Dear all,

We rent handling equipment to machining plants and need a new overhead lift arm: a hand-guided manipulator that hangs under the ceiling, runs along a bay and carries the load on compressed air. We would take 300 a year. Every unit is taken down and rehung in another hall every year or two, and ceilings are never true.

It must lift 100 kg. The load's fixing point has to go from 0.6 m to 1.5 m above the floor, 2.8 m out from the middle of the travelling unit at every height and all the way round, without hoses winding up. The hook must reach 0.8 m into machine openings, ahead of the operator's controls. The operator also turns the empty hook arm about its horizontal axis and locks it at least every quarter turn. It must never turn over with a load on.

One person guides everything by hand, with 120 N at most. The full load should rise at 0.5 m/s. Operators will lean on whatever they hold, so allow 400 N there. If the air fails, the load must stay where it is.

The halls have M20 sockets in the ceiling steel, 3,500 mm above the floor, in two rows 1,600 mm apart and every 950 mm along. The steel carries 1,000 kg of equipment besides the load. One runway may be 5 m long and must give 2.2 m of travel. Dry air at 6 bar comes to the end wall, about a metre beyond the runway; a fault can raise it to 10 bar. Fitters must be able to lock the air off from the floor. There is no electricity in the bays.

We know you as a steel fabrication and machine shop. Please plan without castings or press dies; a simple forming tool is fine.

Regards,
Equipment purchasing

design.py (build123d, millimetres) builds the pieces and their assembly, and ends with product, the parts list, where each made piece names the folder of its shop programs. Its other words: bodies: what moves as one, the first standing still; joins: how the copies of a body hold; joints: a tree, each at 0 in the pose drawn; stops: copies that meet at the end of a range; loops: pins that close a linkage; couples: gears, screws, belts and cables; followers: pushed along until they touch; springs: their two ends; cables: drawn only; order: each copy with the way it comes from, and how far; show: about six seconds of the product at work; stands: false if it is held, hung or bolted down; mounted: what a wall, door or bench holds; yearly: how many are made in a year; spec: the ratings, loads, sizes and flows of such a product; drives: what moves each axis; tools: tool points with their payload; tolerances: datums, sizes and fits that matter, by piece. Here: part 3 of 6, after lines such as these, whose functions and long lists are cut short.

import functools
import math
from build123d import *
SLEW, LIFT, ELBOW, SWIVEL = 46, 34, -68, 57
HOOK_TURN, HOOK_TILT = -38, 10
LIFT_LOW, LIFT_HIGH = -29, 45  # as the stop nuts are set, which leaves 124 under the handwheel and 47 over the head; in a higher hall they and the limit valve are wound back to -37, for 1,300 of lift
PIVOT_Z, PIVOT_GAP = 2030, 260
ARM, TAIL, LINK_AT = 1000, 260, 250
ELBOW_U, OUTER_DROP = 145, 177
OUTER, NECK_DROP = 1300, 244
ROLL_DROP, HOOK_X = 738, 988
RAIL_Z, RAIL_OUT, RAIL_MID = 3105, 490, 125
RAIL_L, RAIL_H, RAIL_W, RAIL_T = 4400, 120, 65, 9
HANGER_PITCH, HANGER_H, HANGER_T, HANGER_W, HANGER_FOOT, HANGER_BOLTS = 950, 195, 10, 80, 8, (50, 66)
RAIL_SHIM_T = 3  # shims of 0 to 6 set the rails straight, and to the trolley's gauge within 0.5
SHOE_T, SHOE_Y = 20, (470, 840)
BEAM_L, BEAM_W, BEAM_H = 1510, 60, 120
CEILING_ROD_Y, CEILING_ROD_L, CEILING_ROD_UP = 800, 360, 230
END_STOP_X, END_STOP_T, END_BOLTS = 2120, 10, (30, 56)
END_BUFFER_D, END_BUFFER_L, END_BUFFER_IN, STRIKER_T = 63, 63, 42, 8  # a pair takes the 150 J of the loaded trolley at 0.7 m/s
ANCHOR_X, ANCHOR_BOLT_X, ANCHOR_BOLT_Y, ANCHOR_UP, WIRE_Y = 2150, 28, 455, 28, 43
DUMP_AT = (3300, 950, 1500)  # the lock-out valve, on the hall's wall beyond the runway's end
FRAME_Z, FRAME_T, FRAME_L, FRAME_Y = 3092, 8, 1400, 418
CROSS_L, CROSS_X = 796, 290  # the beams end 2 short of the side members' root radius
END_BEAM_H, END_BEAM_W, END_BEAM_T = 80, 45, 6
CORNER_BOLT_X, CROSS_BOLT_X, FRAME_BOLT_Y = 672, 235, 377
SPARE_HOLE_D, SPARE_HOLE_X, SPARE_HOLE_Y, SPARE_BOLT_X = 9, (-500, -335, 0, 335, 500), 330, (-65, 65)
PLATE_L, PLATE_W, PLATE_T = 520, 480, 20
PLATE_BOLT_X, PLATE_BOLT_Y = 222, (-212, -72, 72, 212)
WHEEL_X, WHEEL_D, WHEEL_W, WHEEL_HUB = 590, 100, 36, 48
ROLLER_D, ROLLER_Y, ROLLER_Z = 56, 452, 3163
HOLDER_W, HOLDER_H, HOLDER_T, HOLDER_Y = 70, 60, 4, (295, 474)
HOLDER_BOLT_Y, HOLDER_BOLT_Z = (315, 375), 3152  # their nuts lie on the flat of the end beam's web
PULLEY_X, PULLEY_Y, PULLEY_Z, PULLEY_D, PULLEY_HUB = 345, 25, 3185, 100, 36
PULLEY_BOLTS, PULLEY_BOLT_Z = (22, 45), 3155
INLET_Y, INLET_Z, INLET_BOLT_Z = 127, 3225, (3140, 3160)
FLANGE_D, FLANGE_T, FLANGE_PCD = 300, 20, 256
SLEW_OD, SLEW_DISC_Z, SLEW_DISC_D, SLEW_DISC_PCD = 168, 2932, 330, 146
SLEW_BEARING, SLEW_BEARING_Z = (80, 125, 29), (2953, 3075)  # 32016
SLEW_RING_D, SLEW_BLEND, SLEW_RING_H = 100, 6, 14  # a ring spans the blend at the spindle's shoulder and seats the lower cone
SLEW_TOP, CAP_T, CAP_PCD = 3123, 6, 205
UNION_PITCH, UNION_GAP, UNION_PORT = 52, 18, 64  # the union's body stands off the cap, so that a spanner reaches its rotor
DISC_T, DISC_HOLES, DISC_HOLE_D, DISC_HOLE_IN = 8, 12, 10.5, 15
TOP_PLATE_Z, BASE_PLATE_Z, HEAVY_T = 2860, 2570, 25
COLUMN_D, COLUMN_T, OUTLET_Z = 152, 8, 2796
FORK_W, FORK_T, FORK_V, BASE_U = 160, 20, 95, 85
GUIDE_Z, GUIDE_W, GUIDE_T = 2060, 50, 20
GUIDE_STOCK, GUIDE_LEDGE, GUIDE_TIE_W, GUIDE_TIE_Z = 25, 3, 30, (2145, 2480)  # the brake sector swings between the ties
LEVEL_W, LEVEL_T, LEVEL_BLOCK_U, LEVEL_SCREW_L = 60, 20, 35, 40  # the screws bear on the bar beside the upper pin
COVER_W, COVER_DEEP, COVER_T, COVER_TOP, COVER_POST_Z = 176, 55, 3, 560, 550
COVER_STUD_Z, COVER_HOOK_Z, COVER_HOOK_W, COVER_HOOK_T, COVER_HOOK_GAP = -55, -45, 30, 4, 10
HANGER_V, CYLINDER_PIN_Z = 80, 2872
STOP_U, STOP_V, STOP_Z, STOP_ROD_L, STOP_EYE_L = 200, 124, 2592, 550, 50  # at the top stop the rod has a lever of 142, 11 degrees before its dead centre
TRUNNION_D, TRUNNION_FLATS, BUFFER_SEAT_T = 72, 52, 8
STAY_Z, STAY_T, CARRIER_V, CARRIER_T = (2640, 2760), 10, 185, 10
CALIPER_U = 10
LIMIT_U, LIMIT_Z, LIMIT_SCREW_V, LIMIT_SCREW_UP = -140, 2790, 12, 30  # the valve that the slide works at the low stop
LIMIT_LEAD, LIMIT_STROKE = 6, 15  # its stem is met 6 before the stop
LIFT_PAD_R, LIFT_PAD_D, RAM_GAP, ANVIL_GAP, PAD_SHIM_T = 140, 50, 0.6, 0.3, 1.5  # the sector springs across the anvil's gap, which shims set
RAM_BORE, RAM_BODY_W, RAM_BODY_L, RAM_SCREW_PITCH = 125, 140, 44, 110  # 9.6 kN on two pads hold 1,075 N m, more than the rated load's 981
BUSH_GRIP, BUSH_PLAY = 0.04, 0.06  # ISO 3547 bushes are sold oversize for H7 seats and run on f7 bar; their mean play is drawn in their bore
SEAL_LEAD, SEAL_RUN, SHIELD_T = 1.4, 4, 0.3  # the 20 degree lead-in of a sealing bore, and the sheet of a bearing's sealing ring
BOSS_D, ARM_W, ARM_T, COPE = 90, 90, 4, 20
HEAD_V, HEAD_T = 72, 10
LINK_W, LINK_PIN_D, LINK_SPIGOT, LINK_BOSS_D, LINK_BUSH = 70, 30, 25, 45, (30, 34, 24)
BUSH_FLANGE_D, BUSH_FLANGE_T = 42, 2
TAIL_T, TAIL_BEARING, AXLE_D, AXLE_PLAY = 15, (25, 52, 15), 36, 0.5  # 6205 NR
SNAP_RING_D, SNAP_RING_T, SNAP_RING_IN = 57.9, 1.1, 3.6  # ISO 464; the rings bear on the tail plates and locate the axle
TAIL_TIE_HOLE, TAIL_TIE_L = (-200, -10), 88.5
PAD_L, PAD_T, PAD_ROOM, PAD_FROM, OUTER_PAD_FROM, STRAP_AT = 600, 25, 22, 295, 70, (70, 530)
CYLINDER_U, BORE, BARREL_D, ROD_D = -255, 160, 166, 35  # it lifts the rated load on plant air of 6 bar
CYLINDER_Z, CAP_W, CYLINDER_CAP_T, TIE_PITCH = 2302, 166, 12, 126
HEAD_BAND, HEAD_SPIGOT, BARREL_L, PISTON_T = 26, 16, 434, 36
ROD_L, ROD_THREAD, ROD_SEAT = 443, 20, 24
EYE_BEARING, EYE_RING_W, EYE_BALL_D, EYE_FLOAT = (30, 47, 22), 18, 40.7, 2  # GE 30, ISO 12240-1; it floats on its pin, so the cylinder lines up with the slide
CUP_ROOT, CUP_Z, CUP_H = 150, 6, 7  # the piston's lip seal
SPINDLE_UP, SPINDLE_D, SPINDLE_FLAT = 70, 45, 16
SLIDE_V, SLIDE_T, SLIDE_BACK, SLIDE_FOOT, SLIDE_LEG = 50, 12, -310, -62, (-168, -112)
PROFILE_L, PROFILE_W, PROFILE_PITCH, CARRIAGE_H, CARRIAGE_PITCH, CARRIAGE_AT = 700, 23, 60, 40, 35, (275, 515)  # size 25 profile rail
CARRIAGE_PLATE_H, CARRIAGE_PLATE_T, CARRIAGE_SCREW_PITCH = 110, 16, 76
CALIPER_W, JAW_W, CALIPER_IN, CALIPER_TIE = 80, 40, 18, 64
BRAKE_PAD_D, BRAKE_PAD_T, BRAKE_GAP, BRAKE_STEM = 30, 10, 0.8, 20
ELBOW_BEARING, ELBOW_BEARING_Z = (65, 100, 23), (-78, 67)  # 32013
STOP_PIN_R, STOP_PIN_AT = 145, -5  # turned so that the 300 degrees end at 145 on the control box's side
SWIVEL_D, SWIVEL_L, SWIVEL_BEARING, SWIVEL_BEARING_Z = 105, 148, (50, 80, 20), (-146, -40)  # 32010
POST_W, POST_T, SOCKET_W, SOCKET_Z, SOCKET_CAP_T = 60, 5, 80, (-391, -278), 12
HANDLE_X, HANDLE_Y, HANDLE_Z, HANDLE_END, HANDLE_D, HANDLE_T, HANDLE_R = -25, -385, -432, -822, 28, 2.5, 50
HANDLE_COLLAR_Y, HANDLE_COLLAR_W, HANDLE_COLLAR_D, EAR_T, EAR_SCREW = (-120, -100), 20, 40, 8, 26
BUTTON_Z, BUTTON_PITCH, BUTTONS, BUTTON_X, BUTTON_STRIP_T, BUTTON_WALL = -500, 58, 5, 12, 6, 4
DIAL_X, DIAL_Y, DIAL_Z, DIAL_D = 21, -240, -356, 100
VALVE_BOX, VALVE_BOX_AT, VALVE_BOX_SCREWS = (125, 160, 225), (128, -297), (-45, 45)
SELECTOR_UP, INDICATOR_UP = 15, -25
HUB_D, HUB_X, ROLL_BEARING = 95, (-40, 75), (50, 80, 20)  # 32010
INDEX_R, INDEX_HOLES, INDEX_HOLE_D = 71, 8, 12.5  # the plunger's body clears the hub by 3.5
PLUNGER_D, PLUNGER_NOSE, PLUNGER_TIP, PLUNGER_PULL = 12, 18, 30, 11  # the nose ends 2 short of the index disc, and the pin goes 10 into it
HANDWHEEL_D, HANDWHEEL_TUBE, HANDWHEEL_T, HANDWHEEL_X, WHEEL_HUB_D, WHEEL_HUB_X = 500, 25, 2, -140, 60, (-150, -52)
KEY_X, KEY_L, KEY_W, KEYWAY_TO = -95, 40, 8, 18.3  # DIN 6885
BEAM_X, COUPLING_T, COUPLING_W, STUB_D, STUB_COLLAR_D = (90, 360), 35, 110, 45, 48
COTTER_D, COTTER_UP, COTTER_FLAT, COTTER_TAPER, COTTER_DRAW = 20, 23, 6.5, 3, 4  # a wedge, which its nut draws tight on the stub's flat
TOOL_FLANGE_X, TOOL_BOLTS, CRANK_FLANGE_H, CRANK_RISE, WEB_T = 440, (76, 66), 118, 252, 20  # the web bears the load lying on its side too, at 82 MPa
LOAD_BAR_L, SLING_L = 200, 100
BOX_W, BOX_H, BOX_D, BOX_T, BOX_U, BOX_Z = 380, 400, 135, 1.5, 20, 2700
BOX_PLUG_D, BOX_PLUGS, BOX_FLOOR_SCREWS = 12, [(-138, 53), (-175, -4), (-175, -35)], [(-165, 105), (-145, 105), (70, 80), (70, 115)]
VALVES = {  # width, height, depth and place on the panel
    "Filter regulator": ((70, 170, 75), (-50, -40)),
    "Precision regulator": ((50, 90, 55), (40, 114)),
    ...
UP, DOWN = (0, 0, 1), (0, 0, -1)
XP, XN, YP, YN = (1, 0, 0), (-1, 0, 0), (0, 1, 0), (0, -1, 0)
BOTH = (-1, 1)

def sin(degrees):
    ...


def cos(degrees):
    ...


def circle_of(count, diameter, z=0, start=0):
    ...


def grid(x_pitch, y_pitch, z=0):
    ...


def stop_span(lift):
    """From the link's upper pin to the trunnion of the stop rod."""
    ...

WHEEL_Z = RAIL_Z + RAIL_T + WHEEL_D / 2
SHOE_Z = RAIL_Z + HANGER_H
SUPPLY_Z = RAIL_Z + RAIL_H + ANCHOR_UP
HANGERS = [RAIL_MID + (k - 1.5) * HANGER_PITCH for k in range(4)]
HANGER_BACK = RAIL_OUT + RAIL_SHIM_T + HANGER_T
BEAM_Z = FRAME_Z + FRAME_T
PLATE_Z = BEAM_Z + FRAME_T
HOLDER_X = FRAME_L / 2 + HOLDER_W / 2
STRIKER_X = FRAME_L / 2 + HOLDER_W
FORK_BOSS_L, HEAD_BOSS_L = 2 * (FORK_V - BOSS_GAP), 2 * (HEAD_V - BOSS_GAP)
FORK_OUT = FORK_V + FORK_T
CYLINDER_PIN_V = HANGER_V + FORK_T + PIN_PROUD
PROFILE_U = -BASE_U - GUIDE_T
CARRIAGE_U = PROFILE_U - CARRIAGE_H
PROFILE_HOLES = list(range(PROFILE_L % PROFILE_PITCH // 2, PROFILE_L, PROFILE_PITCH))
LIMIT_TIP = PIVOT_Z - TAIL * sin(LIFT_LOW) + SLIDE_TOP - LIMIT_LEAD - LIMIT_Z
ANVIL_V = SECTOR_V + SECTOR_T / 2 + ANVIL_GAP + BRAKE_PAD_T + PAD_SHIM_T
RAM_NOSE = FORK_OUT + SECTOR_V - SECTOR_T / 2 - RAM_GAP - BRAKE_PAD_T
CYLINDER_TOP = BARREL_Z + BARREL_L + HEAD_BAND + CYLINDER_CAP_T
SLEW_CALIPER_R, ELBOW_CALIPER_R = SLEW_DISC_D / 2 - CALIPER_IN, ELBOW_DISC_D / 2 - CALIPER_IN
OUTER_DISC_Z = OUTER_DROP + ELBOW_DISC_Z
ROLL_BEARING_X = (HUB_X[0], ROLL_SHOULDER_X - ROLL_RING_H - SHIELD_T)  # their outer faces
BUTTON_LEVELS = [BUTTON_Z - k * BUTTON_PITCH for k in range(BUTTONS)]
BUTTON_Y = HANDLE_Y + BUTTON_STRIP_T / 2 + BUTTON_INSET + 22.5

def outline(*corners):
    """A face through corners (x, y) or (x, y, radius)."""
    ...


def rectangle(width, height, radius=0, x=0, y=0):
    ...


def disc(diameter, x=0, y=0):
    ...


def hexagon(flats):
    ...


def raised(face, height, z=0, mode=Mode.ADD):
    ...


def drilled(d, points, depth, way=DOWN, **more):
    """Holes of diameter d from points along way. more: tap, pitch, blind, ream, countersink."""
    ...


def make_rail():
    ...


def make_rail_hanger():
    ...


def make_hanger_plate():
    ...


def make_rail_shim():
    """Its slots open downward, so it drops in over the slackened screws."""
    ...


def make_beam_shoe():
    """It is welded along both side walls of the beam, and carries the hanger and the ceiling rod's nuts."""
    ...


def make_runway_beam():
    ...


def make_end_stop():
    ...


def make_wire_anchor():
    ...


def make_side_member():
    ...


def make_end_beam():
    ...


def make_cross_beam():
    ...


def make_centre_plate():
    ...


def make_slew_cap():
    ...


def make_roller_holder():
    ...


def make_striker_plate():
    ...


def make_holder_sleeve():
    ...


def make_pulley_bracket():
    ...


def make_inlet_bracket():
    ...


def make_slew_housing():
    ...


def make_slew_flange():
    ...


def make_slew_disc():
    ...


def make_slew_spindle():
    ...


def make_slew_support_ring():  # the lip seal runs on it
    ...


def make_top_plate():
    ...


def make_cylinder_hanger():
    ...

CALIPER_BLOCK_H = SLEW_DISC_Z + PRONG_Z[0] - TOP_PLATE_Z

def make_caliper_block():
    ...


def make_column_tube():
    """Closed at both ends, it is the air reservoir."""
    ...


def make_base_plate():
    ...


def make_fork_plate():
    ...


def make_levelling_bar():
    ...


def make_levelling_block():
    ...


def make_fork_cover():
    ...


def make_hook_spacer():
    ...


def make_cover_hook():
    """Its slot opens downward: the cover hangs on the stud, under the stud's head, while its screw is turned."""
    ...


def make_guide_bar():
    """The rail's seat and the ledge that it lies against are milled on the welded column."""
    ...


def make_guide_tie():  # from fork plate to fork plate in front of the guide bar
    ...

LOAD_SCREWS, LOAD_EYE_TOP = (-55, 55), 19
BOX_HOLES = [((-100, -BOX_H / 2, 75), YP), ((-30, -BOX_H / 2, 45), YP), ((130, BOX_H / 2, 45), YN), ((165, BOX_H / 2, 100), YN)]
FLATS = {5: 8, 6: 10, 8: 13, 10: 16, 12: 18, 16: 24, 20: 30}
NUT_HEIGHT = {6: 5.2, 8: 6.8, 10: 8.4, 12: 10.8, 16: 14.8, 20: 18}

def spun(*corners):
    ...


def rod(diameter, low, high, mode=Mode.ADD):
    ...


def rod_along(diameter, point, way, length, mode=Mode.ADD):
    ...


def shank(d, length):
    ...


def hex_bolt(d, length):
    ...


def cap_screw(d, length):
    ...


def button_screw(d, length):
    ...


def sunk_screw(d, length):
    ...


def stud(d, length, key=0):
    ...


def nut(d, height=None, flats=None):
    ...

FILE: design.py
@functools.cache
def nylon_nut(d):
    with BuildPart() as part:
        add(nut(d))
        spun((d / 2, NUT_HEIGHT[d]), (0.47 * FLATS[d], NUT_HEIGHT[d]), (0.4 * FLATS[d], NUT_HEIGHT[d] + 0.3 * d), (d / 2, NUT_HEIGHT[d] + 0.3 * d))
    return part.part


@functools.cache
def washer(bore, outside, thickness):
    with BuildPart() as part:
        raised(Face(disc(outside).outer_wire(), [disc(bore).outer_wire()]), thickness)
    return part.part


@functools.cache
def o_ring(bore, cord):
    with BuildPart() as part:
        Torus((bore + cord) / 2, cord / 2)
    return part.part


@functools.cache
def bearing_ring(size, outer, split=None):
    bore, outside, width = size
    r = split / 2 if split else 0.21 * bore + 0.29 * outside
    edge, c = (outside / 2, -0.6) if outer else (bore / 2, 0.6)
    r += 0.1 if outer else 0
    with BuildPart() as part:
        spun((edge + c, 0), (r, 0), (r, 0.3 * width), (r + 2, width / 2), (r, 0.7 * width), (r, width), (edge + c, width), (edge, width - 0.6), (edge, 0.6))
    return part.part


def tail_outer_ring():
    _, outside, width = TAIL_BEARING
    with BuildPart() as part:
        add(bearing_ring(TAIL_BEARING, True, 37))
        add(washer(outside - 2, SNAP_RING_D, SNAP_RING_T).moved(Pos(0, 0, width - SNAP_RING_IN)))
    return part.part


def sealing_ring(name):
    """A sheet ring that is clamped to the cone, with a lip that runs on the cup's face."""
    (bore, outside, _), split, _ = TAPERS[name]
    flat, lip, t = split / 2 - 1, outside / 2 - 1.5, SHIELD_T
    with BuildPart() as part:
        spun((bore / 2 + 0.05, 0), (flat, 0), (flat + 1, 0.5), (lip - t, 0.5), (lip - t, 0.05), (lip, 0.05), (lip, 0.5 + t), (flat + 1, 0.5 + t), (flat, t), (bore / 2 + 0.05, t))
    return part.part


def piston_seal():
    inner, outer = CUP_ROOT / 2, BORE / 2
    with BuildPart() as part:
        spun((inner, 0), (outer - 0.2, 0), (outer + 0.3, CUP_H - 0.5), (outer - 0.8, CUP_H), (outer - 2, CUP_H / 2), (inner + 2, CUP_H / 2), (inner + 0.8, CUP_H), (inner - 0.3, CUP_H - 0.5))
    return part.part


def lock_nut(d, outside, width):
    with BuildPart() as part:
        spun((d / 2, 0), (outside / 2 - 5, 0), (outside / 2, 3), (outside / 2, width), (d / 2, width))
        for k in range(4):
            raised(rectangle(6, 7, x=outside / 2).moved(Rot(0, 0, 90 * k)), width, mode=Mode.SUBTRACT)
    return part.part


def wheel_hub(bore, outside, length):
    with BuildPart() as part:
        r = outside / 2
        spun((bore / 2, 0), (r, 0), (r, length / 2 - 6), (r + 3, length / 2), (r, length / 2 + 6), (r, length), (bore / 2, length))
    return part.part


def wheel(diameter, width, hub, middle, groove=0):
    with BuildPart() as part:
        r, rim, low, high = hub / 2 + 0.1, diameter / 2, middle - width / 2, middle + width / 2
        tread = [(rim, middle - 6), (rim - groove, middle), (rim, middle + 6)] if groove else []
        spun((r, low), (rim - 3, low), (rim, low + 3), *tread, (rim, high - 3), (rim - 3, high), (r, high), (r, middle + 6), (r + 3, middle), (r, middle - 6))
    return part.part


def end_buffer():
    with BuildPart() as part:
        rod(END_BUFFER_D, 0, END_BUFFER_L)
        rod(10, -END_STOP_T, 0)
    return part.part

def fitting(d, length, flats, high, bore, elbow=0):
    """A hose fitting: its thread points down, and an elbow's tail points along x."""
    with BuildPart() as part:
        rod(d, -length, 0)
        raised(hexagon(flats), high / 3)
        rod(0.85 * flats, high / 3, high)
        if elbow:
            rod_along(0.8 * flats, (0, 0, high - 0.45 * flats), XP, elbow)
            rod_along(bore, (0, 0, high - 0.45 * flats), XP, elbow, Mode.SUBTRACT)
        rod(bore, -length, high - 0.45 * flats if elbow else high, Mode.SUBTRACT)
    return part.part


def wire_terminal():
    with BuildPart() as part:
        rod(6, -30, 20)
        rod(7.5, 20, 60)
        rod(4, 28, 60, Mode.SUBTRACT)
    return part.part


def union_rotor():
    neck, bead = UNION_PORT - 37, UNION_PORT - 18
    with BuildPart() as part:
        rod(16, -12, 0)
        raised(hexagon(24), neck)
        spun((0, neck), (8, neck), (8, bead - 4), (10, bead), (8, bead + 4), (8, UNION_PORT - 6), (0, UNION_PORT - 6))
        rod(9, -12, UNION_PORT, Mode.SUBTRACT)
    return part.part


def union_body():
    low, bead = PLATE_Z + PLATE_T + CAP_T + UNION_GAP - SLEW_TOP, UNION_PORT - 18
    hollow = ((0, low), (8.1, low), (8.1, bead - 4), (10.1, bead), (8.1, bead + 4), (8.1, UNION_PORT + 6), (0, UNION_PORT + 6))
    with BuildPart() as part:
        raised(rectangle(UNION_PITCH + 14, 38, 8), 6, low)
        rod(38, low, UNION_PORT + 14)
        rod_along(22, (0, 0, UNION_PORT), YP, 45)
        revolve(Face(Wire.make_polygon([(r, 0, z) for r, z in hollow])), Axis.Z, mode=Mode.SUBTRACT)
        rod_along(9, (0, 0, UNION_PORT), YP, 45, Mode.SUBTRACT)
        drilled(5.5, circle_of(2, UNION_PITCH, low), 6, UP)
    return part.part


DUMP_VALVE_L, FEED_PORT_Z, PILOT_PORT, SENSE_PORT, FUSE_TAIL = 62, 98, (24, 0, 66), (0, 22, 9), (30, 0, 26)


def dump_valve():
    with BuildPart() as part:
        raised(hexagon(27), DUMP_VALVE_L)
        rod_along(12, (0, 0, 34), XP, 26)
        raised(rectangle(4, 16, x=26), 60, 24)
        raised(rectangle(6, 70, x=-15), 30, 16)
        drilled(6.6, [(-12, s * 26, DUMP_VALVE_L / 2) for s in BOTH], 6, XN)
        rod(12, 0, DUMP_VALVE_L, Mode.SUBTRACT)
    return part.part


def drain_cock():
    with BuildPart() as part:
        rod(12, -14, 0)
        raised(hexagon(19), 8)
        rod(16, 8, 32)
        rod(8, 32, 44)
        rod_along(6, (0, 0, 20), XP, 16)
        raised(rectangle(4, 30, 1.5, 16), 8, 16)
        rod(5, -14, 14, Mode.SUBTRACT)
    return part.part


def check_valve():
    with BuildPart() as part:
        rod(16, -10, 0)
        raised(hexagon(22), 16)
        raised(hexagon(32), 60, 16)
        rod(22, 76, 110)
        rod_along(20, (0, 0, FEED_PORT_Z), XP, 50)
        rod_along(10, (0, 0, PILOT_PORT[2]), XP, PILOT_PORT[0])
        rod_along(9, (0, 0, SENSE_PORT[2]), YP, SENSE_PORT[1])
        rod_along(2.5, (0, 0, SENSE_PORT[2]), YP, SENSE_PORT[1], Mode.SUBTRACT)
        rod(9, -10, FEED_PORT_Z, Mode.SUBTRACT)
        rod_along(9, (0, 0, FEED_PORT_Z), XP, 50, Mode.SUBTRACT)
    return part.part


def exhaust_fuse():
    length, _, z = FUSE_TAIL
    with BuildPart() as part:
        add(fitting(16, 10, 22, z + 0.45 * 22, 9, length))
        rod_along(12, FUSE_TAIL, XN, 9, Mode.SUBTRACT)
    return part.part


def silencer():
    with BuildPart() as part:
        spun((4, -8), (6, -8), (6, 0), (9, 0), (9, 44), (7, 46), (0, 46), (0, 42), (4, 42))
    return part.part


def door_knob():
    with BuildPart() as part:
        spun(*shank(6, 12), (3, 0), (14, 0), (14, 3), (8, 5), (8, 12), (0, 12))
        raised(rectangle(7, 36, 3), 14, 10)
    return part.part


def spacer_bolt(length, stud_length):
    with BuildPart() as part:
        rod(6, -stud_length, 0)
        raised(hexagon(10), length)
        rod(6, length - 12, length, Mode.SUBTRACT)
    return part.part


def keyhole_stud():
    under_head = COVER_DEEP - COVER_HOOK_GAP + 0.5
    with BuildPart() as part:
        rod(6, -8, under_head)
        raised(hexagon(10), under_head - COVER_HOOK_T - 1)
        rod(14, under_head, under_head + 3)
    return part.part


def rail_section(grow):
    half, top = PROFILE_W / 2 + grow, 22 + grow
    return outline((0, -half), (0, half), (-11, half), (-14, half - 3), (-17, half), (-top, half), (-top, -half), (-17, -half), (-14, 3 - half), (-11, -half))


def profile_rail():
    with BuildPart() as part:
        raised(rail_section(0), PROFILE_L)
        drilled(7, [(-22, 0, z) for z in PROFILE_HOLES], 22, XP)
        drilled(11, [(-22, 0, z) for z in PROFILE_HOLES], 9, XP)
    return part.part


def profile_carriage():
    with BuildPart() as part:
        raised(rectangle(CARRIAGE_H - 5.5, 48, 1, -(CARRIAGE_H + 5.5) / 2), 84, -42)
        raised(rail_section(0.05), 84, -42, Mode.SUBTRACT)
        drilled(6, [(-CARRIAGE_H, y, z) for y, z, _ in grid(CARRIAGE_PITCH, CARRIAGE_PITCH)], 8, XP)
    return part.part


def flanged_bush():
    bore, outside, length = LINK_BUSH[0] + BUSH_PLAY, LINK_BUSH[1] + BUSH_GRIP, LINK_BUSH[2]
    with BuildPart() as part:
        spun((bore / 2, -length), (outside / 2, -length), (outside / 2, 0), (BUSH_FLANGE_D / 2, 0), (BUSH_FLANGE_D / 2, BUSH_FLANGE_T), (bore / 2, BUSH_FLANGE_T))
    return part.part


def guide_band():
    with BuildPart() as part:
        add(washer(BORE - 3.1, BORE - 0.1, 7))
        raised(rectangle(10, 3, x=BORE / 2), 7, mode=Mode.SUBTRACT)
    return part.part


def brake_pad():
    with BuildPart() as part:
        rod(BRAKE_PAD_D, 0, BRAKE_PAD_T)
        rod(6, 0, 7.5, Mode.SUBTRACT)
    return part.part


def lift_pad():
    with BuildPart() as part:
        spun(*shank(10, 14), (5, 0), (LIFT_PAD_D / 2, 0), (LIFT_PAD_D / 2, BRAKE_PAD_T - 1), (LIFT_PAD_D / 2 - 1, BRAKE_PAD_T), (0, BRAKE_PAD_T))
    return part.part


RAM_PISTON_Z = (14, 32)


def ram_body():
    low, high = RAM_PISTON_Z
    with BuildPart() as part:
        raised(rectangle(RAM_BODY_W, RAM_BODY_W, 12), RAM_BODY_L)
        rod(RAM_BORE, low - 5, high, Mode.SUBTRACT)
        rod(LIFT_PAD_D + 0.1, 0, low, Mode.SUBTRACT)
        drilled(9, grid(RAM_SCREW_PITCH, RAM_SCREW_PITCH, RAM_BODY_L), RAM_BODY_L)
    return part.part


def ram():
    low, high = RAM_PISTON_Z
    with BuildPart() as part:
        rod(LIFT_PAD_D, -RAM_NOSE, low)
        rod(RAM_BORE - 0.1, low, high)
        rod(10, -RAM_NOSE, 18 - RAM_NOSE, Mode.SUBTRACT)
    return part.part


LIMIT_NOSE, LIMIT_BODY_Z = round(LIMIT_TIP) + LIMIT_STROKE + 1, (15, 45)


def limit_valve():
    low, high = LIMIT_BODY_Z
    with BuildPart() as part:
        rod(16, LIMIT_NOSE, low)
        raised(rectangle(30, 30, 3), high - low, low)
        rod(8.05, LIMIT_NOSE, low + 3, Mode.SUBTRACT)
        rod(12.1, low + 3, low + 7 + LIMIT_STROKE, Mode.SUBTRACT)
    return part.part


def limit_stem():
    collar = LIMIT_BODY_Z[0] + 3
    with BuildPart() as part:
        spun((0, LIMIT_TIP), (3, LIMIT_TIP), (4, LIMIT_TIP + 1), (4, collar), (6, collar), (6, collar + 4), (0, collar + 4))
    return part.part


def eye_bearing_ring(outer):
    bore, outside, width = (*EYE_BEARING[:2], EYE_RING_W) if outer else EYE_BEARING
    with BuildPart() as part:
        rod(outside, -width / 2, width / 2)
        Sphere(EYE_BALL_D / 2 + 0.03 * outer, mode=Mode.SUBTRACT if outer else Mode.INTERSECT)
        rod(bore, -width, width, Mode.SUBTRACT)
    return part.part


def blanking_plug():
    r = BOX_PLUG_D / 2 + 0.04
    with BuildPart() as part:
        spun((0, -2.5), (r, -2.5), (r + 2, -1), (r + 2, 0), (r, 0), (r, 4), (r - 1, 6), (0, 6))
    return part.part


def tail_tie():
    wide, high = TAIL_T + 3, TAIL_TIE_L
    with BuildPart() as part:
        raised(rectangle(wide + 2.4, high + 2.4, 1.2, y=-high / 2), 4.8, -2.4)
        raised(rectangle(wide, high, y=-high / 2), 4.8, -2.4, Mode.SUBTRACT)
    return part.part


def pad_strap():
    half, top = ARM_W / 2 + PAD_T, ARM_W / 2
    with BuildPart() as part:
        raised(outline((-half - 2, top + 2, 2), (-half - 2, top - 40), (-half, top - 40), (-half, top), (half, top), (half, top - 40), (half + 2, top - 40), (half + 2, top + 2, 2)), 25, -12.5)
        raised(rectangle(6, 26, 2, -half - 4, top - 18), 32, -16)
    return part.part


def parallel_key():
    with BuildPart() as part:
        raised(rectangle(KEY_L, KEY_W, KEY_W / 2), 7)
    return part.part


PLUNGER_BODY_D, PLUNGER_PISTON_Z = 40, (14, 22)


def plunger_body():
    low, high = PLUNGER_PISTON_Z
    with BuildPart() as part:
        rod(20, -PLUNGER_NOSE, 0)
        raised(hexagon(24), 8)
        rod(PLUNGER_BODY_D, 8, 56)
        rod(PLUNGER_D + 0.05, -PLUNGER_NOSE, low, Mode.SUBTRACT)
        rod(32.1, low, high + PLUNGER_PULL, Mode.SUBTRACT)
    return part.part


def plunger_pin():
    r, (low, high) = PLUNGER_D / 2, PLUNGER_PISTON_Z
    with BuildPart() as part:
        spun((0, -PLUNGER_TIP), (r - 1, -PLUNGER_TIP), (r, 3 - PLUNGER_TIP), (r, low), (16, low), (16, high), (0, high))
    return part.part


EYE_DROP, EYE_R, ROPE_D, SLING_R = 27, 17.5, 8, 12


def eye_nut():
    with BuildPart() as part:
        add(Solid.make_torus(EYE_R, 5, Plane((0, 0, EYE_DROP), z_dir=YP)))
        rod(25, 0, 13)
        rod(10, 0, 15, Mode.SUBTRACT)
    return part.part


def sling():
    path = rectangle(2 * SLING_R, SLING_L, SLING_R, y=-SLING_L / 2).outer_wire()
    with BuildPart() as part:
        sweep(disc(ROPE_D).moved(Plane(path @ 0, z_dir=path % 0).location), path)
    return part.part


def valve(name):
    (width, height, depth), _ = VALVES[name]
    with BuildPart() as part:
        raised(rectangle(width, height, 3), 7)
        raised(rectangle(width, height - 28, 4), 0.6 * depth)
        rod(0.7 * min(width, height - 28), 0, depth)
        drilled(5.5, [(s * (width / 2 - 7), s * (height / 2 - 7), 7) for s in BOTH], 7)
    return part.part


def door_hinge():
    with BuildPart() as part:
        raised(rectangle(34, 30, 3), 4)
        rod_along(9, (0, -15, 4.5), YP, 30)
        drilled(4, [(x, s * 8, 4) for x in (-10, 9) for s in BOTH], 4)
    return part.part


ENCLOSURE_DEEP, ENCLOSURE_SCREWS = VALVE_BOX[0] - 25, grid(VALVE_BOX[1] - 30, VALVE_BOX[2] - 30)
ENCLOSURE_PORTS = [((0, -VALVE_BOX[2] / 2, 65), YP), ((VALVE_BOX[1] / 2, 65, 85), XN)]


def enclosure():
    _, width, height = VALVE_BOX
    with BuildPart() as part:
        raised(rectangle(width, height, 16), ENCLOSURE_DEEP)
        fillet(part.edges().group_by(Axis.Z)[0], 6)
        raised(rectangle(width - 8, height - 8, 12), ENCLOSURE_DEEP, 4, Mode.SUBTRACT)
        for x, y, _ in ENCLOSURE_SCREWS:
            raised(rectangle(24, 24, 9, x, y), ENCLOSURE_DEEP - 4, 4)
        drilled(5, [(x, y, ENCLOSURE_DEEP) for x, y, _ in ENCLOSURE_SCREWS], 14)
        drilled(6.6, [(0, y, 4) for y in VALVE_BOX_SCREWS], 4)
        for point, way in ENCLOSURE_PORTS:
            drilled(25, [point], 4, way)
    return part.part


def enclosure_lid():
    _, width, height = VALVE_BOX
    with BuildPart() as part:
        raised(rectangle(width, height, 16), 25)
        fillet(part.edges().group_by(Axis.Z)[-1], 6)
        raised(rectangle(width - 60, height - 8, 10), 21, mode=Mode.SUBTRACT)
        drilled(5.5, [(x, y, 25) for x, y, _ in ENCLOSURE_SCREWS], 25)
        drilled(22, [(0, SELECTOR_UP, 25)], 4)
        drilled(16, [(0, INDICATOR_UP, 25)], 4)
    return part.part


def valve_island():
    with BuildPart() as part:
        raised(rectangle(80, 130, 2), 25)
        for k in range(5):
            raised(rectangle(70, 20, 2, y=24 * k - 48), 35, 25)
        drilled(6, [(0, y, 0) for y in VALVE_BOX_SCREWS], 13, UP)
    return part.part


def button_head(*cap):
    with BuildPart() as part:
        spun((0, -13), (11, -13), (11, 0), (14.5, 0), (14.5, 9), *cap, (0, cap[-1][1]))
    return part.part


def push_button():
    return button_head((11, 9), (11, 13))


def mushroom_button():
    return button_head((10, 9), (10, 16), (18, 18), (18, 24), (13, 27))


def selector():
    with BuildPart() as part:
        add(button_head((12, 12)))
        raised(rectangle(8, 30, 3), 14, 12)
    return part.part


def indicator():
    with BuildPart() as part:
        spun((0, -13), (8, -13), (8, 0), (10, 0), (10, 4), (7, 4), (5, 20), (0, 20))
    return part.part


def button_valve():
    with BuildPart() as part:
        raised(rectangle(35, 40, 3), 48)
        raised(rectangle(45, 48, 6), 31, 48)
        rod(22, 0, 12, Mode.SUBTRACT)
    return part.part


def tube_plug():
    with BuildPart() as part:
        rod(HANDLE_D, -4, 0)
        rod(HANDLE_D - 2 * HANDLE_T + 0.08, 0, 12)
        rod(HANDLE_D - 4 * HANDLE_T, 0, 12, Mode.SUBTRACT)
    return part.part


def dial_regulator():
    with BuildPart() as part:
        raised(rectangle(72, 80, 8), 82, -82)
        rod(20, 0, 19)
        rod(8, 19, 45)
    return part.part


KNOB_SCREW_Z = 16


def dial_knob():
    with BuildPart() as part:
        spun((0, 0), (22, 0), (22, 6), (18, 8), (18, 30), (15, 34), (0, 34))
        raised(outline((0, -7), (40, -1), (40, 1), (0, 7)), 4, 0)
        rod(8.05, 0, 24, Mode.SUBTRACT)
        rod_along(4, (0, 0, KNOB_SCREW_Z), XN, 20, Mode.SUBTRACT)
    return part.part


def dowel(d, length):
    with BuildPart() as part:
        spun((0, 0), (d / 2 - 0.6, 0), (d / 2, 1.5), (d / 2, length - 1.5), (d / 2 - 0.6, length), (0, length))
    return part.part


# Frames of the links
def at(frame, point=(0, 0, 0), x=None, y=None, z=None):
    """A place in a frame, from the directions of one or two of the piece's axes."""
    z = z or (Vector(x).cross(Vector(y)) if x and y else UP)
    return frame * Plane(point, x_dir=x or (Vector(y).cross(Vector(z)) if y else None), z_dir=z).location


def upright(frame, v, thickness, u=0, z=0):
    """An upright plate, its middle at v."""
    return at(frame, (u, v + thickness / 2, z), x=XP, y=UP)


def across(frame, side, v, u=0, z=0):
    """On the face at v, looking outward on that side."""
    return at(frame, (u, side * v, z), y=UP, z=(0, side, 0))


LOWEST = PIVOT_Z + ARM * sin(LIFT) - OUTER_DROP - NECK_DROP - ROLL_DROP - (HANDWHEEL_D + HANDWHEEL_TUBE) / 2  # the handwheel above the hall's floor, from which heights count
RUNWAY = Pos(0, 0, -LOWEST) * Rot(0, 0, -90)
COLUMN = RUNWAY * Rot(0, 0, SLEW)
LOWER = COLUMN * Pos(0, 0, PIVOT_Z) * Rot(0, -LIFT, 0)
UPPER = Pos(0, 0, PIVOT_GAP) * LOWER
LINK = COLUMN * Pos(LINK_AT * cos(LIFT), 0, PIVOT_Z + LINK_AT * sin(LIFT))
HEAD = COLUMN * Pos(ARM * cos(LIFT), 0, PIVOT_Z + ARM * sin(LIFT))
SLIDE = COLUMN * Pos(0, 0, PIVOT_Z - TAIL * sin(LIFT))
CYLINDER = COLUMN * Pos(CYLINDER_U, 0, 0)
PISTON = SLIDE * Pos(CYLINDER_U, 0, SPINDLE_UP + SPINDLE_FLAT + ROD_L)
ROD_HEAD = CYLINDER * Pos(0, 0, CYLINDER_Z + CYLINDER_CAP_T)
TOP_HEAD = at(CYLINDER, (0, 0, CYLINDER_TOP - CYLINDER_CAP_T), y=YP, z=DOWN)
STOP = at(LINK, (0, STOP_V, PIVOT_GAP), y=YP, z=tuple(stop_span(LIFT)))
TRUNNION = at(STOP, (0, 0, stop_span(LIFT).length), x=UP, z=YP)
KNEE = HEAD * Pos(ELBOW_U, 0, 0)
STOP_EAR = KNEE * Rot(0, 0, STOP_PIN_AT)
OUTER_ARM = KNEE * Pos(0, 0, -OUTER_DROP) * Rot(0, 0, ELBOW)
NECK = OUTER_ARM * Pos(OUTER, 0, -NECK_DROP) * Rot(0, 0, 60)
TOOL = OUTER_ARM * Pos(OUTER, 0, -NECK_DROP) * Rot(0, 0, SWIVEL)
ROLL = TOOL * Pos(0, 0, -ROLL_DROP)
SHAFT = at(ROLL, x=UP, z=XP)
COTTER = at(ROLL, (BEAM_X[1] + COUPLING_T / 2, 0, COTTER_UP), x=DOWN, z=YP)
HOOK = ROLL * Pos(HOOK_X, 0, CRANK_RISE) * Rot(0, 0, HOOK_TURN)
SLING = HOOK * Pos(0, 0, 4.8 + ROPE_D / 2 - EYE_DROP - EYE_R + 0.3)
LOAD_BAR = SLING * Pos(0, 0, 6.1 - SLING_L) * Rot(0, -HOOK_TILT, 0) * Pos(0, 0, -LOAD_EYE_TOP)
BOX = at(COLUMN, (BOX_U, CARRIER_V + CARRIER_T, BOX_Z), y=UP, z=YP)
TOOL_BOX = at(TOOL, (SOCKET_W / 2, *VALVE_BOX_AT), y=UP, z=XN)
DIAL = at(TOOL, (DIAL_X, DIAL_Y, DIAL_Z), y=UP, z=XN)
KNOB = DIAL * Pos(0, 0, 17) * Rot(0, 0, 90)
PLUNGER = at(ROLL, (HUB_X[0] + DISC_T, INDEX_R, 0), x=YP, z=XP)
BLOCKING = at(TOP_HEAD, (0, BARREL_D / 2, HEAD_BAND / 2), x=DOWN, z=YP)
EXHAUST = at(ROD_HEAD, (0, BARREL_D / 2, HEAD_BAND / 2), x=UP, z=YP)
DUMP = at(RUNWAY, DUMP_AT, x=YN)
RAM = across(COLUMN, -1, FORK_OUT, 0, PIVOT_Z + PIVOT_GAP + LIFT_PAD_R)
ANVIL = across(COLUMN, -1, -ANVIL_V, 0, PIVOT_Z + PIVOT_GAP + LIFT_PAD_R)
LIMIT = COLUMN * Pos(LIMIT_U, SLIDE_V + SLIDE_T / 2, LIMIT_Z)
GLAND_PLATE = at(BOX, BOX_HOLES[0][0], x=XP, z=YN)
CALIPERS = [at(COLUMN, (CALIPER_U, -SLEW_CALIPER_R, SLEW_DISC_Z), x=YN), at(OUTER_ARM, (-ELBOW_CALIPER_R, 0, OUTER_DISC_Z), x=XN)]
BUTTON_FACES = [at(TOOL, (BUTTON_X, BUTTON_Y, z), y=UP, z=XN) for z in BUTTON_LEVELS]
PIVOTS = [(LOWER, FORK_BOSS_L / 2), (UPPER, FORK_BOSS_L / 2), (LOWER * Pos(ARM, 0, 0), HEAD_BOSS_L / 2), (UPPER * Pos(ARM, 0, 0), HEAD_BOSS_L / 2)]
CORNERS = [(e, s) for e in BOTH for s in BOTH]
HANGER_FACES = [across(RUNWAY, s, RAIL_OUT, x, RAIL_Z + RAIL_H / 2) for s in BOTH for x in HANGERS]
ROD_SEATS = [at(RUNWAY, (x, s * CEILING_ROD_Y, z), z=side) for z, side in ((SHOE_Z + SHOE_T, UP), (SHOE_Z, DOWN)) for x in HANGERS for s in BOTH]
ANCHORS = [at(RUNWAY, (RAIL_MID + e * ANCHOR_X, 0, RAIL_Z + RAIL_H), x=(e, 0, 0), y=UP) for e in BOTH]
CARRIAGE_SEATS = [at(SLIDE, (CARRIAGE_U - CARRIAGE_PLATE_T, v, z + k), z=XN) for z in CARRIAGE_AT for v, k, _ in grid(CARRIAGE_PITCH, CARRIAGE_PITCH)]
WIRE_ENDS = [at(RUNWAY, (RAIL_MID + e * ANCHOR_X, WIRE_Y, SUPPLY_Z), z=(-e, 0, 0)) for e in BOTH]
LOW_BUFFER, HIGH_BUFFER = stop_span(LIFT_HIGH).length - TRUNNION_FLATS / 2, stop_span(LIFT_LOW).length + TRUNNION_FLATS / 2
EAR_SCREWS = [(y + HANDLE_COLLAR_W / 2, HANDLE_Z + s * EAR_SCREW) for y in HANDLE_COLLAR_Y for s in BOTH]
PIN_ENDS = [
    *[across(frame, s, FORK_OUT + LEVEL_T) for frame in (LOWER, UPPER) for s in BOTH],
    *[across(CYLINDER, s, CYLINDER_PIN_V, 0, CYLINDER_PIN_Z) for s in BOTH],
    *[across(HEAD, s, HEAD_V + HEAD_T, 0, z) for z in (0, PIVOT_GAP) for s in BOTH],
    across(LINK, -1, HEAD_V + HEAD_T + 0.3), across(LINK, 1, HEAD_V + HEAD_T), across(LINK, -1, HEAD_V + HEAD_T, 0, PIVOT_GAP), across(LINK, 1, STOP_V + HEAVY_T / 2 + 0.3, 0, PIVOT_GAP),
    *[across(SLIDE, s, SLIDE_V + SLIDE_T, CYLINDER_U, SPINDLE_UP) for s in BOTH],
    at(TRUNNION, (0, 0, FORK_V - STOP_V - HEAVY_T - 0.5), z=DOWN),
    at(ROLL, (WHEEL_HUB_X[0], 0, 0), z=XN),
]
TAPERS = {  # packed with grease for life; name: sizes, the diameter at which cone and cup part, and both places
    "Slew": (SLEW_BEARING, 104, [RUNWAY * Pos(0, 0, z) for z in SLEW_BEARING_Z]),
    "Elbow": (ELBOW_BEARING, 79, [KNEE * Pos(0, 0, z) for z in ELBOW_BEARING_Z]),
    "Swivel": (SWIVEL_BEARING, 66, [TOOL * Pos(0, 0, z) for z in SWIVEL_BEARING_Z]),
    "Roll": (ROLL_BEARING, 66, [SHAFT * Pos(0, 0, z) for z in (ROLL_BEARING_X[0], ROLL_BEARING_X[1] - ROLL_BEARING[2])]),
}


def copies(piece, places):
    return [place * piece for place in places]


def taper_rings(name, outer):
    size, split, places = TAPERS[name]
    return copies(bearing_ring(size, outer, split), places)


def on_calipers(*places):
    return [frame * place for frame in CALIPERS for place in places]


def under(point):
    return at(Location(), point, z=DOWN)


if __name__ == "__main__":
    assembly = Compound(children=[
        *copies(make_rail(), [at(RUNWAY, (RAIL_MID, s * RAIL_OUT, RAIL_Z + RAIL_H / 2), x=UP, y=(0, -s, 0)) for s in BOTH]),  # Rail
        *copies(make_rail_shim(), HANGER_FACES),  # Rail shim
        *copies(make_hanger_plate(), [face * Pos(0, 0, RAIL_SHIM_T) for face in HANGER_FACES]),  # Hanger plate
        *copies(sunk_screw(10, 40), [face * under(p) for face in HANGER_FACES for p in grid(*HANGER_BOLTS, -RAIL_T)]),  # Hanger screw
        *copies(nylon_nut(10), [face * Pos(p) for face in HANGER_FACES for p in grid(*HANGER_BOLTS, RAIL_SHIM_T + HANGER_T)]),  # Hanger nut
        *copies(make_rail_hanger(), [at(RUNWAY, (x - s * HANGER_T / 2, s * HANGER_BACK, RAIL_Z), x=(0, s, 0), y=UP) for s in BOTH for x in HANGERS]),  # Rail hanger
        *copies(make_beam_shoe(), [across(RUNWAY, s, 0, x, SHOE_Z + SHOE_T / 2) for s in BOTH for x in HANGERS]),  # Beam shoe
        *copies(make_runway_beam(), [at(RUNWAY, (x, 0, SHOE_Z + SHOE_T + BEAM_H / 2), y=UP, z=YP) for x in HANGERS]),  # Runway beam
        *copies(stud(20, CEILING_ROD_L), [RUNWAY * Pos(x, s * CEILING_ROD_Y, SHOE_Z + CEILING_ROD_UP) for x in HANGERS for s in BOTH]),  # Ceiling rod
        *copies(washer(21, 37, 3), ROD_SEATS),  # Ceiling washer
        *copies(nut(20), [seat * Pos(0, 0, 3) for seat in ROD_SEATS]),  # Ceiling nut
        *copies(nylon_nut(20), [seat * Pos(0, 0, 3 + NUT_HEIGHT[20]) for seat in ROD_SEATS[8:]]),  # Ceiling lock nut
        *copies(make_end_stop(), [at(RUNWAY, (RAIL_MID + e * END_STOP_X, s * (RAIL_OUT - RAIL_T), RAIL_Z + RAIL_H / 2), x=(e, 0, 0), y=(0, -s, 0)) for e, s in CORNERS]),  # End stop
        *copies(end_buffer(), [at(RUNWAY, (RAIL_MID + e * END_STOP_X, s * (RAIL_OUT - RAIL_T - END_BUFFER_IN), RAIL_Z + RAIL_H / 2), z=(-e, 0, 0)) for e, s in CORNERS]),  # End buffer
        *copies(hex_bolt(10, 35), [at(RUNWAY, (RAIL_MID + e * (END_STOP_X + x), s * (RAIL_OUT - RAIL_T - END_STOP_T), RAIL_Z + RAIL_H / 2), z=(0, -s, 0)) for s in BOTH for e in BOTH for x in END_BOLTS]),  # End stop bolt
        *copies(nylon_nut(10), [across(RUNWAY, s, RAIL_OUT, RAIL_MID + e * (END_STOP_X + x), RAIL_Z + RAIL_H / 2) for s in BOTH for e in BOTH for x in END_BOLTS]),  # End stop nut
        *copies(make_wire_anchor(), ANCHORS),  # Wire anchor
        *copies(hex_bolt(8, 16), [RUNWAY * Pos(RAIL_MID + e * (ANCHOR_X + ANCHOR_BOLT_X), s * ANCHOR_BOLT_Y, RAIL_Z + RAIL_H + 5) for e, s in CORNERS]),  # Anchor bolt
        *copies(wire_terminal(), WIRE_ENDS),  # Wire terminal
        *copies(nut(6), [end * place for place in (Location(), under((0, 0, -5))) for end in WIRE_ENDS]),  # Wire nut
        at(ANCHORS[1], (0, ANCHOR_UP, -INLET_Y), z=XN) * fitting(16, 20, 22, 30, 9),  # Supply coupling-1
        at(ANCHORS[1], (5, ANCHOR_UP, -INLET_Y), y=YP, z=XP) * nut(16, 8),  # Coupling nut-1
        DUMP * dump_valve(),  # Dump valve-1

        *copies(make_side_member(), [at(RUNWAY, (0, s * FRAME_Y, FRAME_Z), x=(0, -s, 0), y=UP) for s in BOTH]),  # Side member
        *copies(make_end_beam(), [at(RUNWAY, (e * FRAME_L / 2, 0, BEAM_Z + END_BEAM_H / 2), x=UP, y=(-e, 0, 0)) for e in BOTH]),  # End beam

        *copies(make_cross_beam(), [at(RUNWAY, (e * CROSS_X, 0, BEAM_Z), x=(-e, 0, 0), y=UP) for e in BOTH]),  # Cross beam
        *copies(hex_bolt(12, 35), [RUNWAY * under((e * x, s * FRAME_BOLT_Y, FRAME_Z)) for x in (CORNER_BOLT_X, CROSS_BOLT_X) for e, s in CORNERS]),  # Frame bolt
        *copies(nylon_nut(12), [RUNWAY * Pos(e * x, s * FRAME_BOLT_Y, BEAM_Z + t) for x, t in ((CORNER_BOLT_X, END_BEAM_T), (CROSS_BOLT_X, FRAME_T)) for e, s in CORNERS]),  # Frame nut
        *copies(hex_bolt(8, 20), [RUNWAY * under((x, s * FRAME_BOLT_Y, FRAME_Z)) for s in BOTH for x in SPARE_BOLT_X]),  # Side member bolt
        *copies(nylon_nut(8), [RUNWAY * Pos(x, s * FRAME_BOLT_Y, BEAM_Z) for s in BOTH for x in SPARE_BOLT_X]),  # Side member nut
        RUNWAY * Pos(0, 0, PLATE_Z) * make_centre_plate(),  # Centre plate-1
        *copies(hex_bolt(12, 45), [RUNWAY * under((e * PLATE_BOLT_X, y, BEAM_Z)) for e in BOTH for y in PLATE_BOLT_Y]),  # Plate bolt
        *copies(nylon_nut(12), [RUNWAY * Pos(e * PLATE_BOLT_X, y, PLATE_Z + PLATE_T) for e in BOTH for y in PLATE_BOLT_Y]),  # Plate nut
        *copies(wheel_hub(20.1, 40, WHEEL_HUB), [across(RUNWAY, s, FRAME_Y, e * WHEEL_X, WHEEL_Z) for e, s in CORNERS]),  # Wheel bearing sleeve
        *copies(wheel(WHEEL_D, WHEEL_W, 40, 28), [at(RUNWAY, (e * WHEEL_X, s * FRAME_Y, WHEEL_Z), x=DOWN, z=(0, s, 0)) for e, s in CORNERS]),  # Trolley wheel
        *copies(hex_bolt(20, 90), [across(RUNWAY, s, FRAME_Y + WHEEL_HUB, e * WHEEL_X, WHEEL_Z) for e, s in CORNERS]),  # Wheel bolt
        *copies(nylon_nut(20), [across(RUNWAY, -s, FRAME_T - FRAME_Y, e * WHEEL_X, WHEEL_Z) for e, s in CORNERS]),  # Wheel nut
        *copies(make_roller_holder(), [across(RUNWAY, s, 0, e * HOLDER_X, ROLLER_Z) for e, s in CORNERS]),  # Roller holder
        *copies(make_holder_sleeve(), [at(RUNWAY, (e * HOLDER_X, s * y, HOLDER_BOLT_Z), z=XP) for e, s in CORNERS for y in HOLDER_BOLT_Y]),  # Holder sleeve
        *copies(make_striker_plate(), [at(RUNWAY, (e * STRIKER_X + (e - s) * STRIKER_T / 2, 0, ROLLER_Z), x=(0, s, 0), y=UP) for e, s in CORNERS]),  # Striker plate
        *copies(hex_bolt(10, 100), [at(RUNWAY, (e * (STRIKER_X + STRIKER_T), s * y, HOLDER_BOLT_Z), z=(e, 0, 0)) for e, s in CORNERS for y in HOLDER_BOLT_Y]),  # Holder bolt
        *copies(nylon_nut(10), [at(RUNWAY, (e * (FRAME_L / 2 - END_BEAM_T), s * y, HOLDER_BOLT_Z), z=(-e, 0, 0)) for e, s in CORNERS for y in HOLDER_BOLT_Y]),  # Holder nut
        *copies(wheel_hub(12.1, 22, HOLDER_H - 2 * HOLDER_T - 0.2), [RUNWAY * Pos(e * HOLDER_X, s * ROLLER_Y, ROLLER_Z - HOLDER_H / 2 + HOLDER_T) for e, s in CORNERS]),  # Guide roller sleeve
        *copies(wheel(ROLLER_D, 30, 22, HOLDER_H / 2 - HOLDER_T - 0.1), [RUNWAY * Pos(e * HOLDER_X, s * ROLLER_Y, ROLLER_Z - HOLDER_H / 2 + HOLDER_T) for e, s in CORNERS]),  # Guide roller
        *copies(hex_bolt(12, 75), [RUNWAY * Pos(e * HOLDER_X, s * ROLLER_Y, ROLLER_Z + HOLDER_H / 2) for e, s in CORNERS]),  # Guide roller bolt
        *copies(nut(12), [RUNWAY * under((e * HOLDER_X, s * ROLLER_Y, ROLLER_Z - HOLDER_H / 2)) for e, s in CORNERS]),  # Guide roller nut, thread lock
        at(RUNWAY, (CROSS_X, PULLEY_Y, PULLEY_BOLT_Z), x=YN, y=XP) * make_pulley_bracket(),  # Pulley bracket-1
        *copies(hex_bolt(8, 16), [at(RUNWAY, (CROSS_X + 5, PULLEY_Y - y, PULLEY_BOLT_Z), z=XP) for y in PULLEY_BOLTS]),  # Pulley bracket bolt, thread lock
        across(RUNWAY, 1, PULLEY_Y, PULLEY_X, PULLEY_Z) * wheel_hub(10.1, 22, PULLEY_HUB),  # Pulley sleeve-1
        across(RUNWAY, 1, PULLEY_Y, PULLEY_X, PULLEY_Z) * wheel(PULLEY_D, 28, 22, PULLEY_HUB / 2, 5),  # Wire pulley-1
        across(RUNWAY, -1, 5 - PULLEY_Y, PULLEY_X, PULLEY_Z) * hex_bolt(10, 55),  # Pulley bolt-1
        across(RUNWAY, 1, PULLEY_Y + PULLEY_HUB, PULLEY_X, PULLEY_Z) * nylon_nut(10),  # Pulley nut-1
        at(RUNWAY, (FRAME_L / 2, INLET_Y, INLET_BOLT_Z[0]), x=YP, y=UP) * make_inlet_bracket(),  # Inlet bracket-1
        *copies(hex_bolt(6, 12), [at(RUNWAY, (FRAME_L / 2 + 6, INLET_Y, z), z=XP) for z in INLET_BOLT_Z]),  # Inlet bracket bolt
        at(RUNWAY, (FRAME_L / 2 + 6, INLET_Y, INLET_Z), z=XP) * fitting(16, 26, 22, 30, 9),  # Inlet coupling-1
        at(RUNWAY, (FRAME_L / 2, INLET_Y, INLET_Z), z=XN) * nut(16, 8),  # Coupling nut-2

        RUNWAY * Pos(0, 0, SLEW_DISC_Z + DISC_T) * make_slew_housing(),  # Slew housing-1
        RUNWAY * Pos(0, 0, PLATE_Z - FLANGE_T) * make_slew_flange(),  # Slew flange-1
        *copies(hex_bolt(16, 65), [RUNWAY * Pos(p) for p in circle_of(6, FLANGE_PCD, PLATE_Z + PLATE_T, 30)]),  # Flange bolt
        *copies(washer(17, 30, 3), [RUNWAY * under(p) for p in circle_of(6, FLANGE_PCD, PLATE_Z - FLANGE_T, 30)]),  # Flange washer
        *copies(nylon_nut(16), [RUNWAY * under(p) for p in circle_of(6, FLANGE_PCD, PLATE_Z - FLANGE_T - 3, 30)]),  # Flange nut
        RUNWAY * Pos(0, 0, SLEW_DISC_Z) * make_slew_disc(),  # Slew brake disc-1
        *copies(sunk_screw(8, 20), [RUNWAY * under(p) for p in circle_of(6, SLEW_DISC_PCD, SLEW_DISC_Z)]),  # Slew disc screw
        RUNWAY * Pos(0, 0, SLEW_DISC_Z + DISC_T) * washer(100, SLEW_BEARING[1], 10),  # Slew seal-1
        *taper_rings("Slew", True),  # Slew bearing cup
        *taper_rings("Slew", False),  # Slew bearing cone
        RUNWAY * Pos(0, 0, SLEW_BEARING_Z[1] + SLEW_BEARING[2]) * lock_nut(80, 105, 15),  # Slew lock nut-1
        RUNWAY * Pos(0, 0, PLATE_Z + PLATE_T) * make_slew_cap(),  # Slew cap-1
        *copies(cap_screw(6, 16), [RUNWAY * Pos(p) for p in circle_of(4, CAP_PCD, PLATE_Z + PLATE_T + CAP_T, 45)]),  # Slew cap screw
        RUNWAY * Pos(0, 0, SLEW_TOP) * union_rotor(),  # Union rotor-1
        RUNWAY * Pos(0, 0, SLEW_TOP) * union_body(),  # Union body-1
        *copies(washer(5.3, 10, UNION_GAP), [RUNWAY * Pos(p) for p in circle_of(2, UNION_PITCH, PLATE_Z + PLATE_T + CAP_T)]),  # Union spacer
        *copies(cap_screw(5, 30), [RUNWAY * Pos(p) for p in circle_of(2, UNION_PITCH, PLATE_Z + PLATE_T + CAP_T + UNION_GAP + 6)]),  # Union screw

        COLUMN * Pos(0, 0, TOP_PLATE_Z) * make_slew_spindle(),  # Slew spindle-1
        COLUMN * Pos(0, 0, SLEW_BEARING_Z[0] - SLEW_RING_H) * make_slew_support_ring(),  # Slew support ring-1
        COLUMN * Pos(0, 0, TOP_PLATE_Z) * make_top_plate(),  # Top plate-1
        *copies(make_cylinder_hanger(), [upright(COLUMN, s * (HANGER_V + FORK_T / 2), FORK_T, 0, TOP_PLATE_Z) for s in BOTH]),  # Cylinder hanger
        at(COLUMN, (CALIPER_U, (CALIPER_W / 2 - SLEW_CALIPER_R - HANGER_V) / 2, TOP_PLATE_Z + CALIPER_BLOCK_H / 2), x=UP, y=YN) * make_caliper_block(),  # Caliper block-1
        COLUMN * Pos(0, 0, BASE_PLATE_Z + HEAVY_T) * make_column_tube(),  # Column tube-1
        at(COLUMN, (COLUMN_D / 2, 0, OUTLET_Z), x=DOWN, z=XP) * fitting(16, 8, 22, 72, 9, 45),  # Reservoir elbow-1
        COLUMN * Pos(0, 0, BASE_PLATE_Z) * make_base_plate(),  # Base plate-1
        COLUMN * under((0, 0, BASE_PLATE_Z)) * washer(12.2, 18, 1.5),  # Drain seal-1
        COLUMN * under((0, 0, BASE_PLATE_Z - 1.5)) * drain_cock(),  # Drain cock-1
        *copies(make_fork_plate(), [across(COLUMN, s, FORK_V, 0, PIVOT_Z) for s in BOTH]),  # Fork plate
        *copies(make_levelling_block(), [at(COLUMN, (e * LEVEL_BLOCK_U, s * (FORK_OUT + 12.5), PIVOT_Z + PIVOT_GAP), x=UP, z=(e, 0, 0)) for e, s in CORNERS]),  # Levelling block
        *copies(make_levelling_bar(), [across(COLUMN, s, FORK_OUT, 0, PIVOT_Z) for s in BOTH]),  # Levelling bar
        *copies(hex_bolt(12, LEVEL_SCREW_L), [at(COLUMN, (e * (LEVEL_W / 2 + LEVEL_SCREW_L), s * (FORK_OUT + 12.5), PIVOT_Z + PIVOT_GAP), x=UP, z=(e, 0, 0)) for e, s in CORNERS]),  # Levelling screw
        *copies(nut(12, 6), [at(COLUMN, (e * (LEVEL_BLOCK_U + 20), s * (FORK_OUT + 12.5), PIVOT_Z + PIVOT_GAP), x=UP, z=(e, 0, 0)) for e, s in CORNERS]),  # Levelling lock nut
        *copies(spacer_bolt(COVER_DEEP, 8), [across(COLUMN, s, FORK_OUT, 0, PIVOT_Z + COVER_POST_Z) for s in BOTH]),  # Cover post
        *copies(make_fork_cover(), [across(COLUMN, s, FORK_OUT, 0, PIVOT_Z) for s in BOTH]),  # Fork cover
        *copies(keyhole_stud(), [across(COLUMN, s, FORK_OUT, 0, PIVOT_Z + COVER_STUD_Z) for s in BOTH]),  # Cover stud
        *copies(make_hook_spacer(), [across(COLUMN, s, FORK_OUT + COVER_DEEP - COVER_HOOK_GAP, 0, PIVOT_Z) for s in BOTH]),  # Hook spacer
        *copies(make_cover_hook(), [across(COLUMN, s, FORK_OUT + COVER_DEEP - COVER_HOOK_GAP - COVER_HOOK_T, 0, PIVOT_Z) for s in BOTH]),  # Cover hook
        *copies(washer(6.4, 12, 1.6), [across(COLUMN, s, FORK_OUT + COVER_DEEP + COVER_T, 0, PIVOT_Z + COVER_POST_Z) for s in BOTH]),  # Cover washer
        *copies(button_screw(6, 12), [across(COLUMN, s, FORK_OUT + COVER_DEEP + COVER_T + 1.6, 0, PIVOT_Z + COVER_POST_Z) for s in BOTH]),  # Cover screw
        COLUMN * Pos(-BASE_U - GUIDE_STOCK / 2, 0, GUIDE_Z) * make_guide_bar(),  # Guide bar-1
        *copies(make_guide_tie(), [across(COLUMN, 1, 0, GUIDE_TIE_W / 2 - BASE_U, z) for z in GUIDE_TIE_Z]),  # Guide tie
        COLUMN * Pos(PROFILE_U, 0, GUIDE_Z) * profile_rail(),  # Profile rail-1
        *copies(cap_screw(6, 20), [at(COLUMN, (PROFILE_U - 13, 0, GUIDE_Z + z), z=XN) for z in PROFILE_HOLES]),  # Profile rail screw
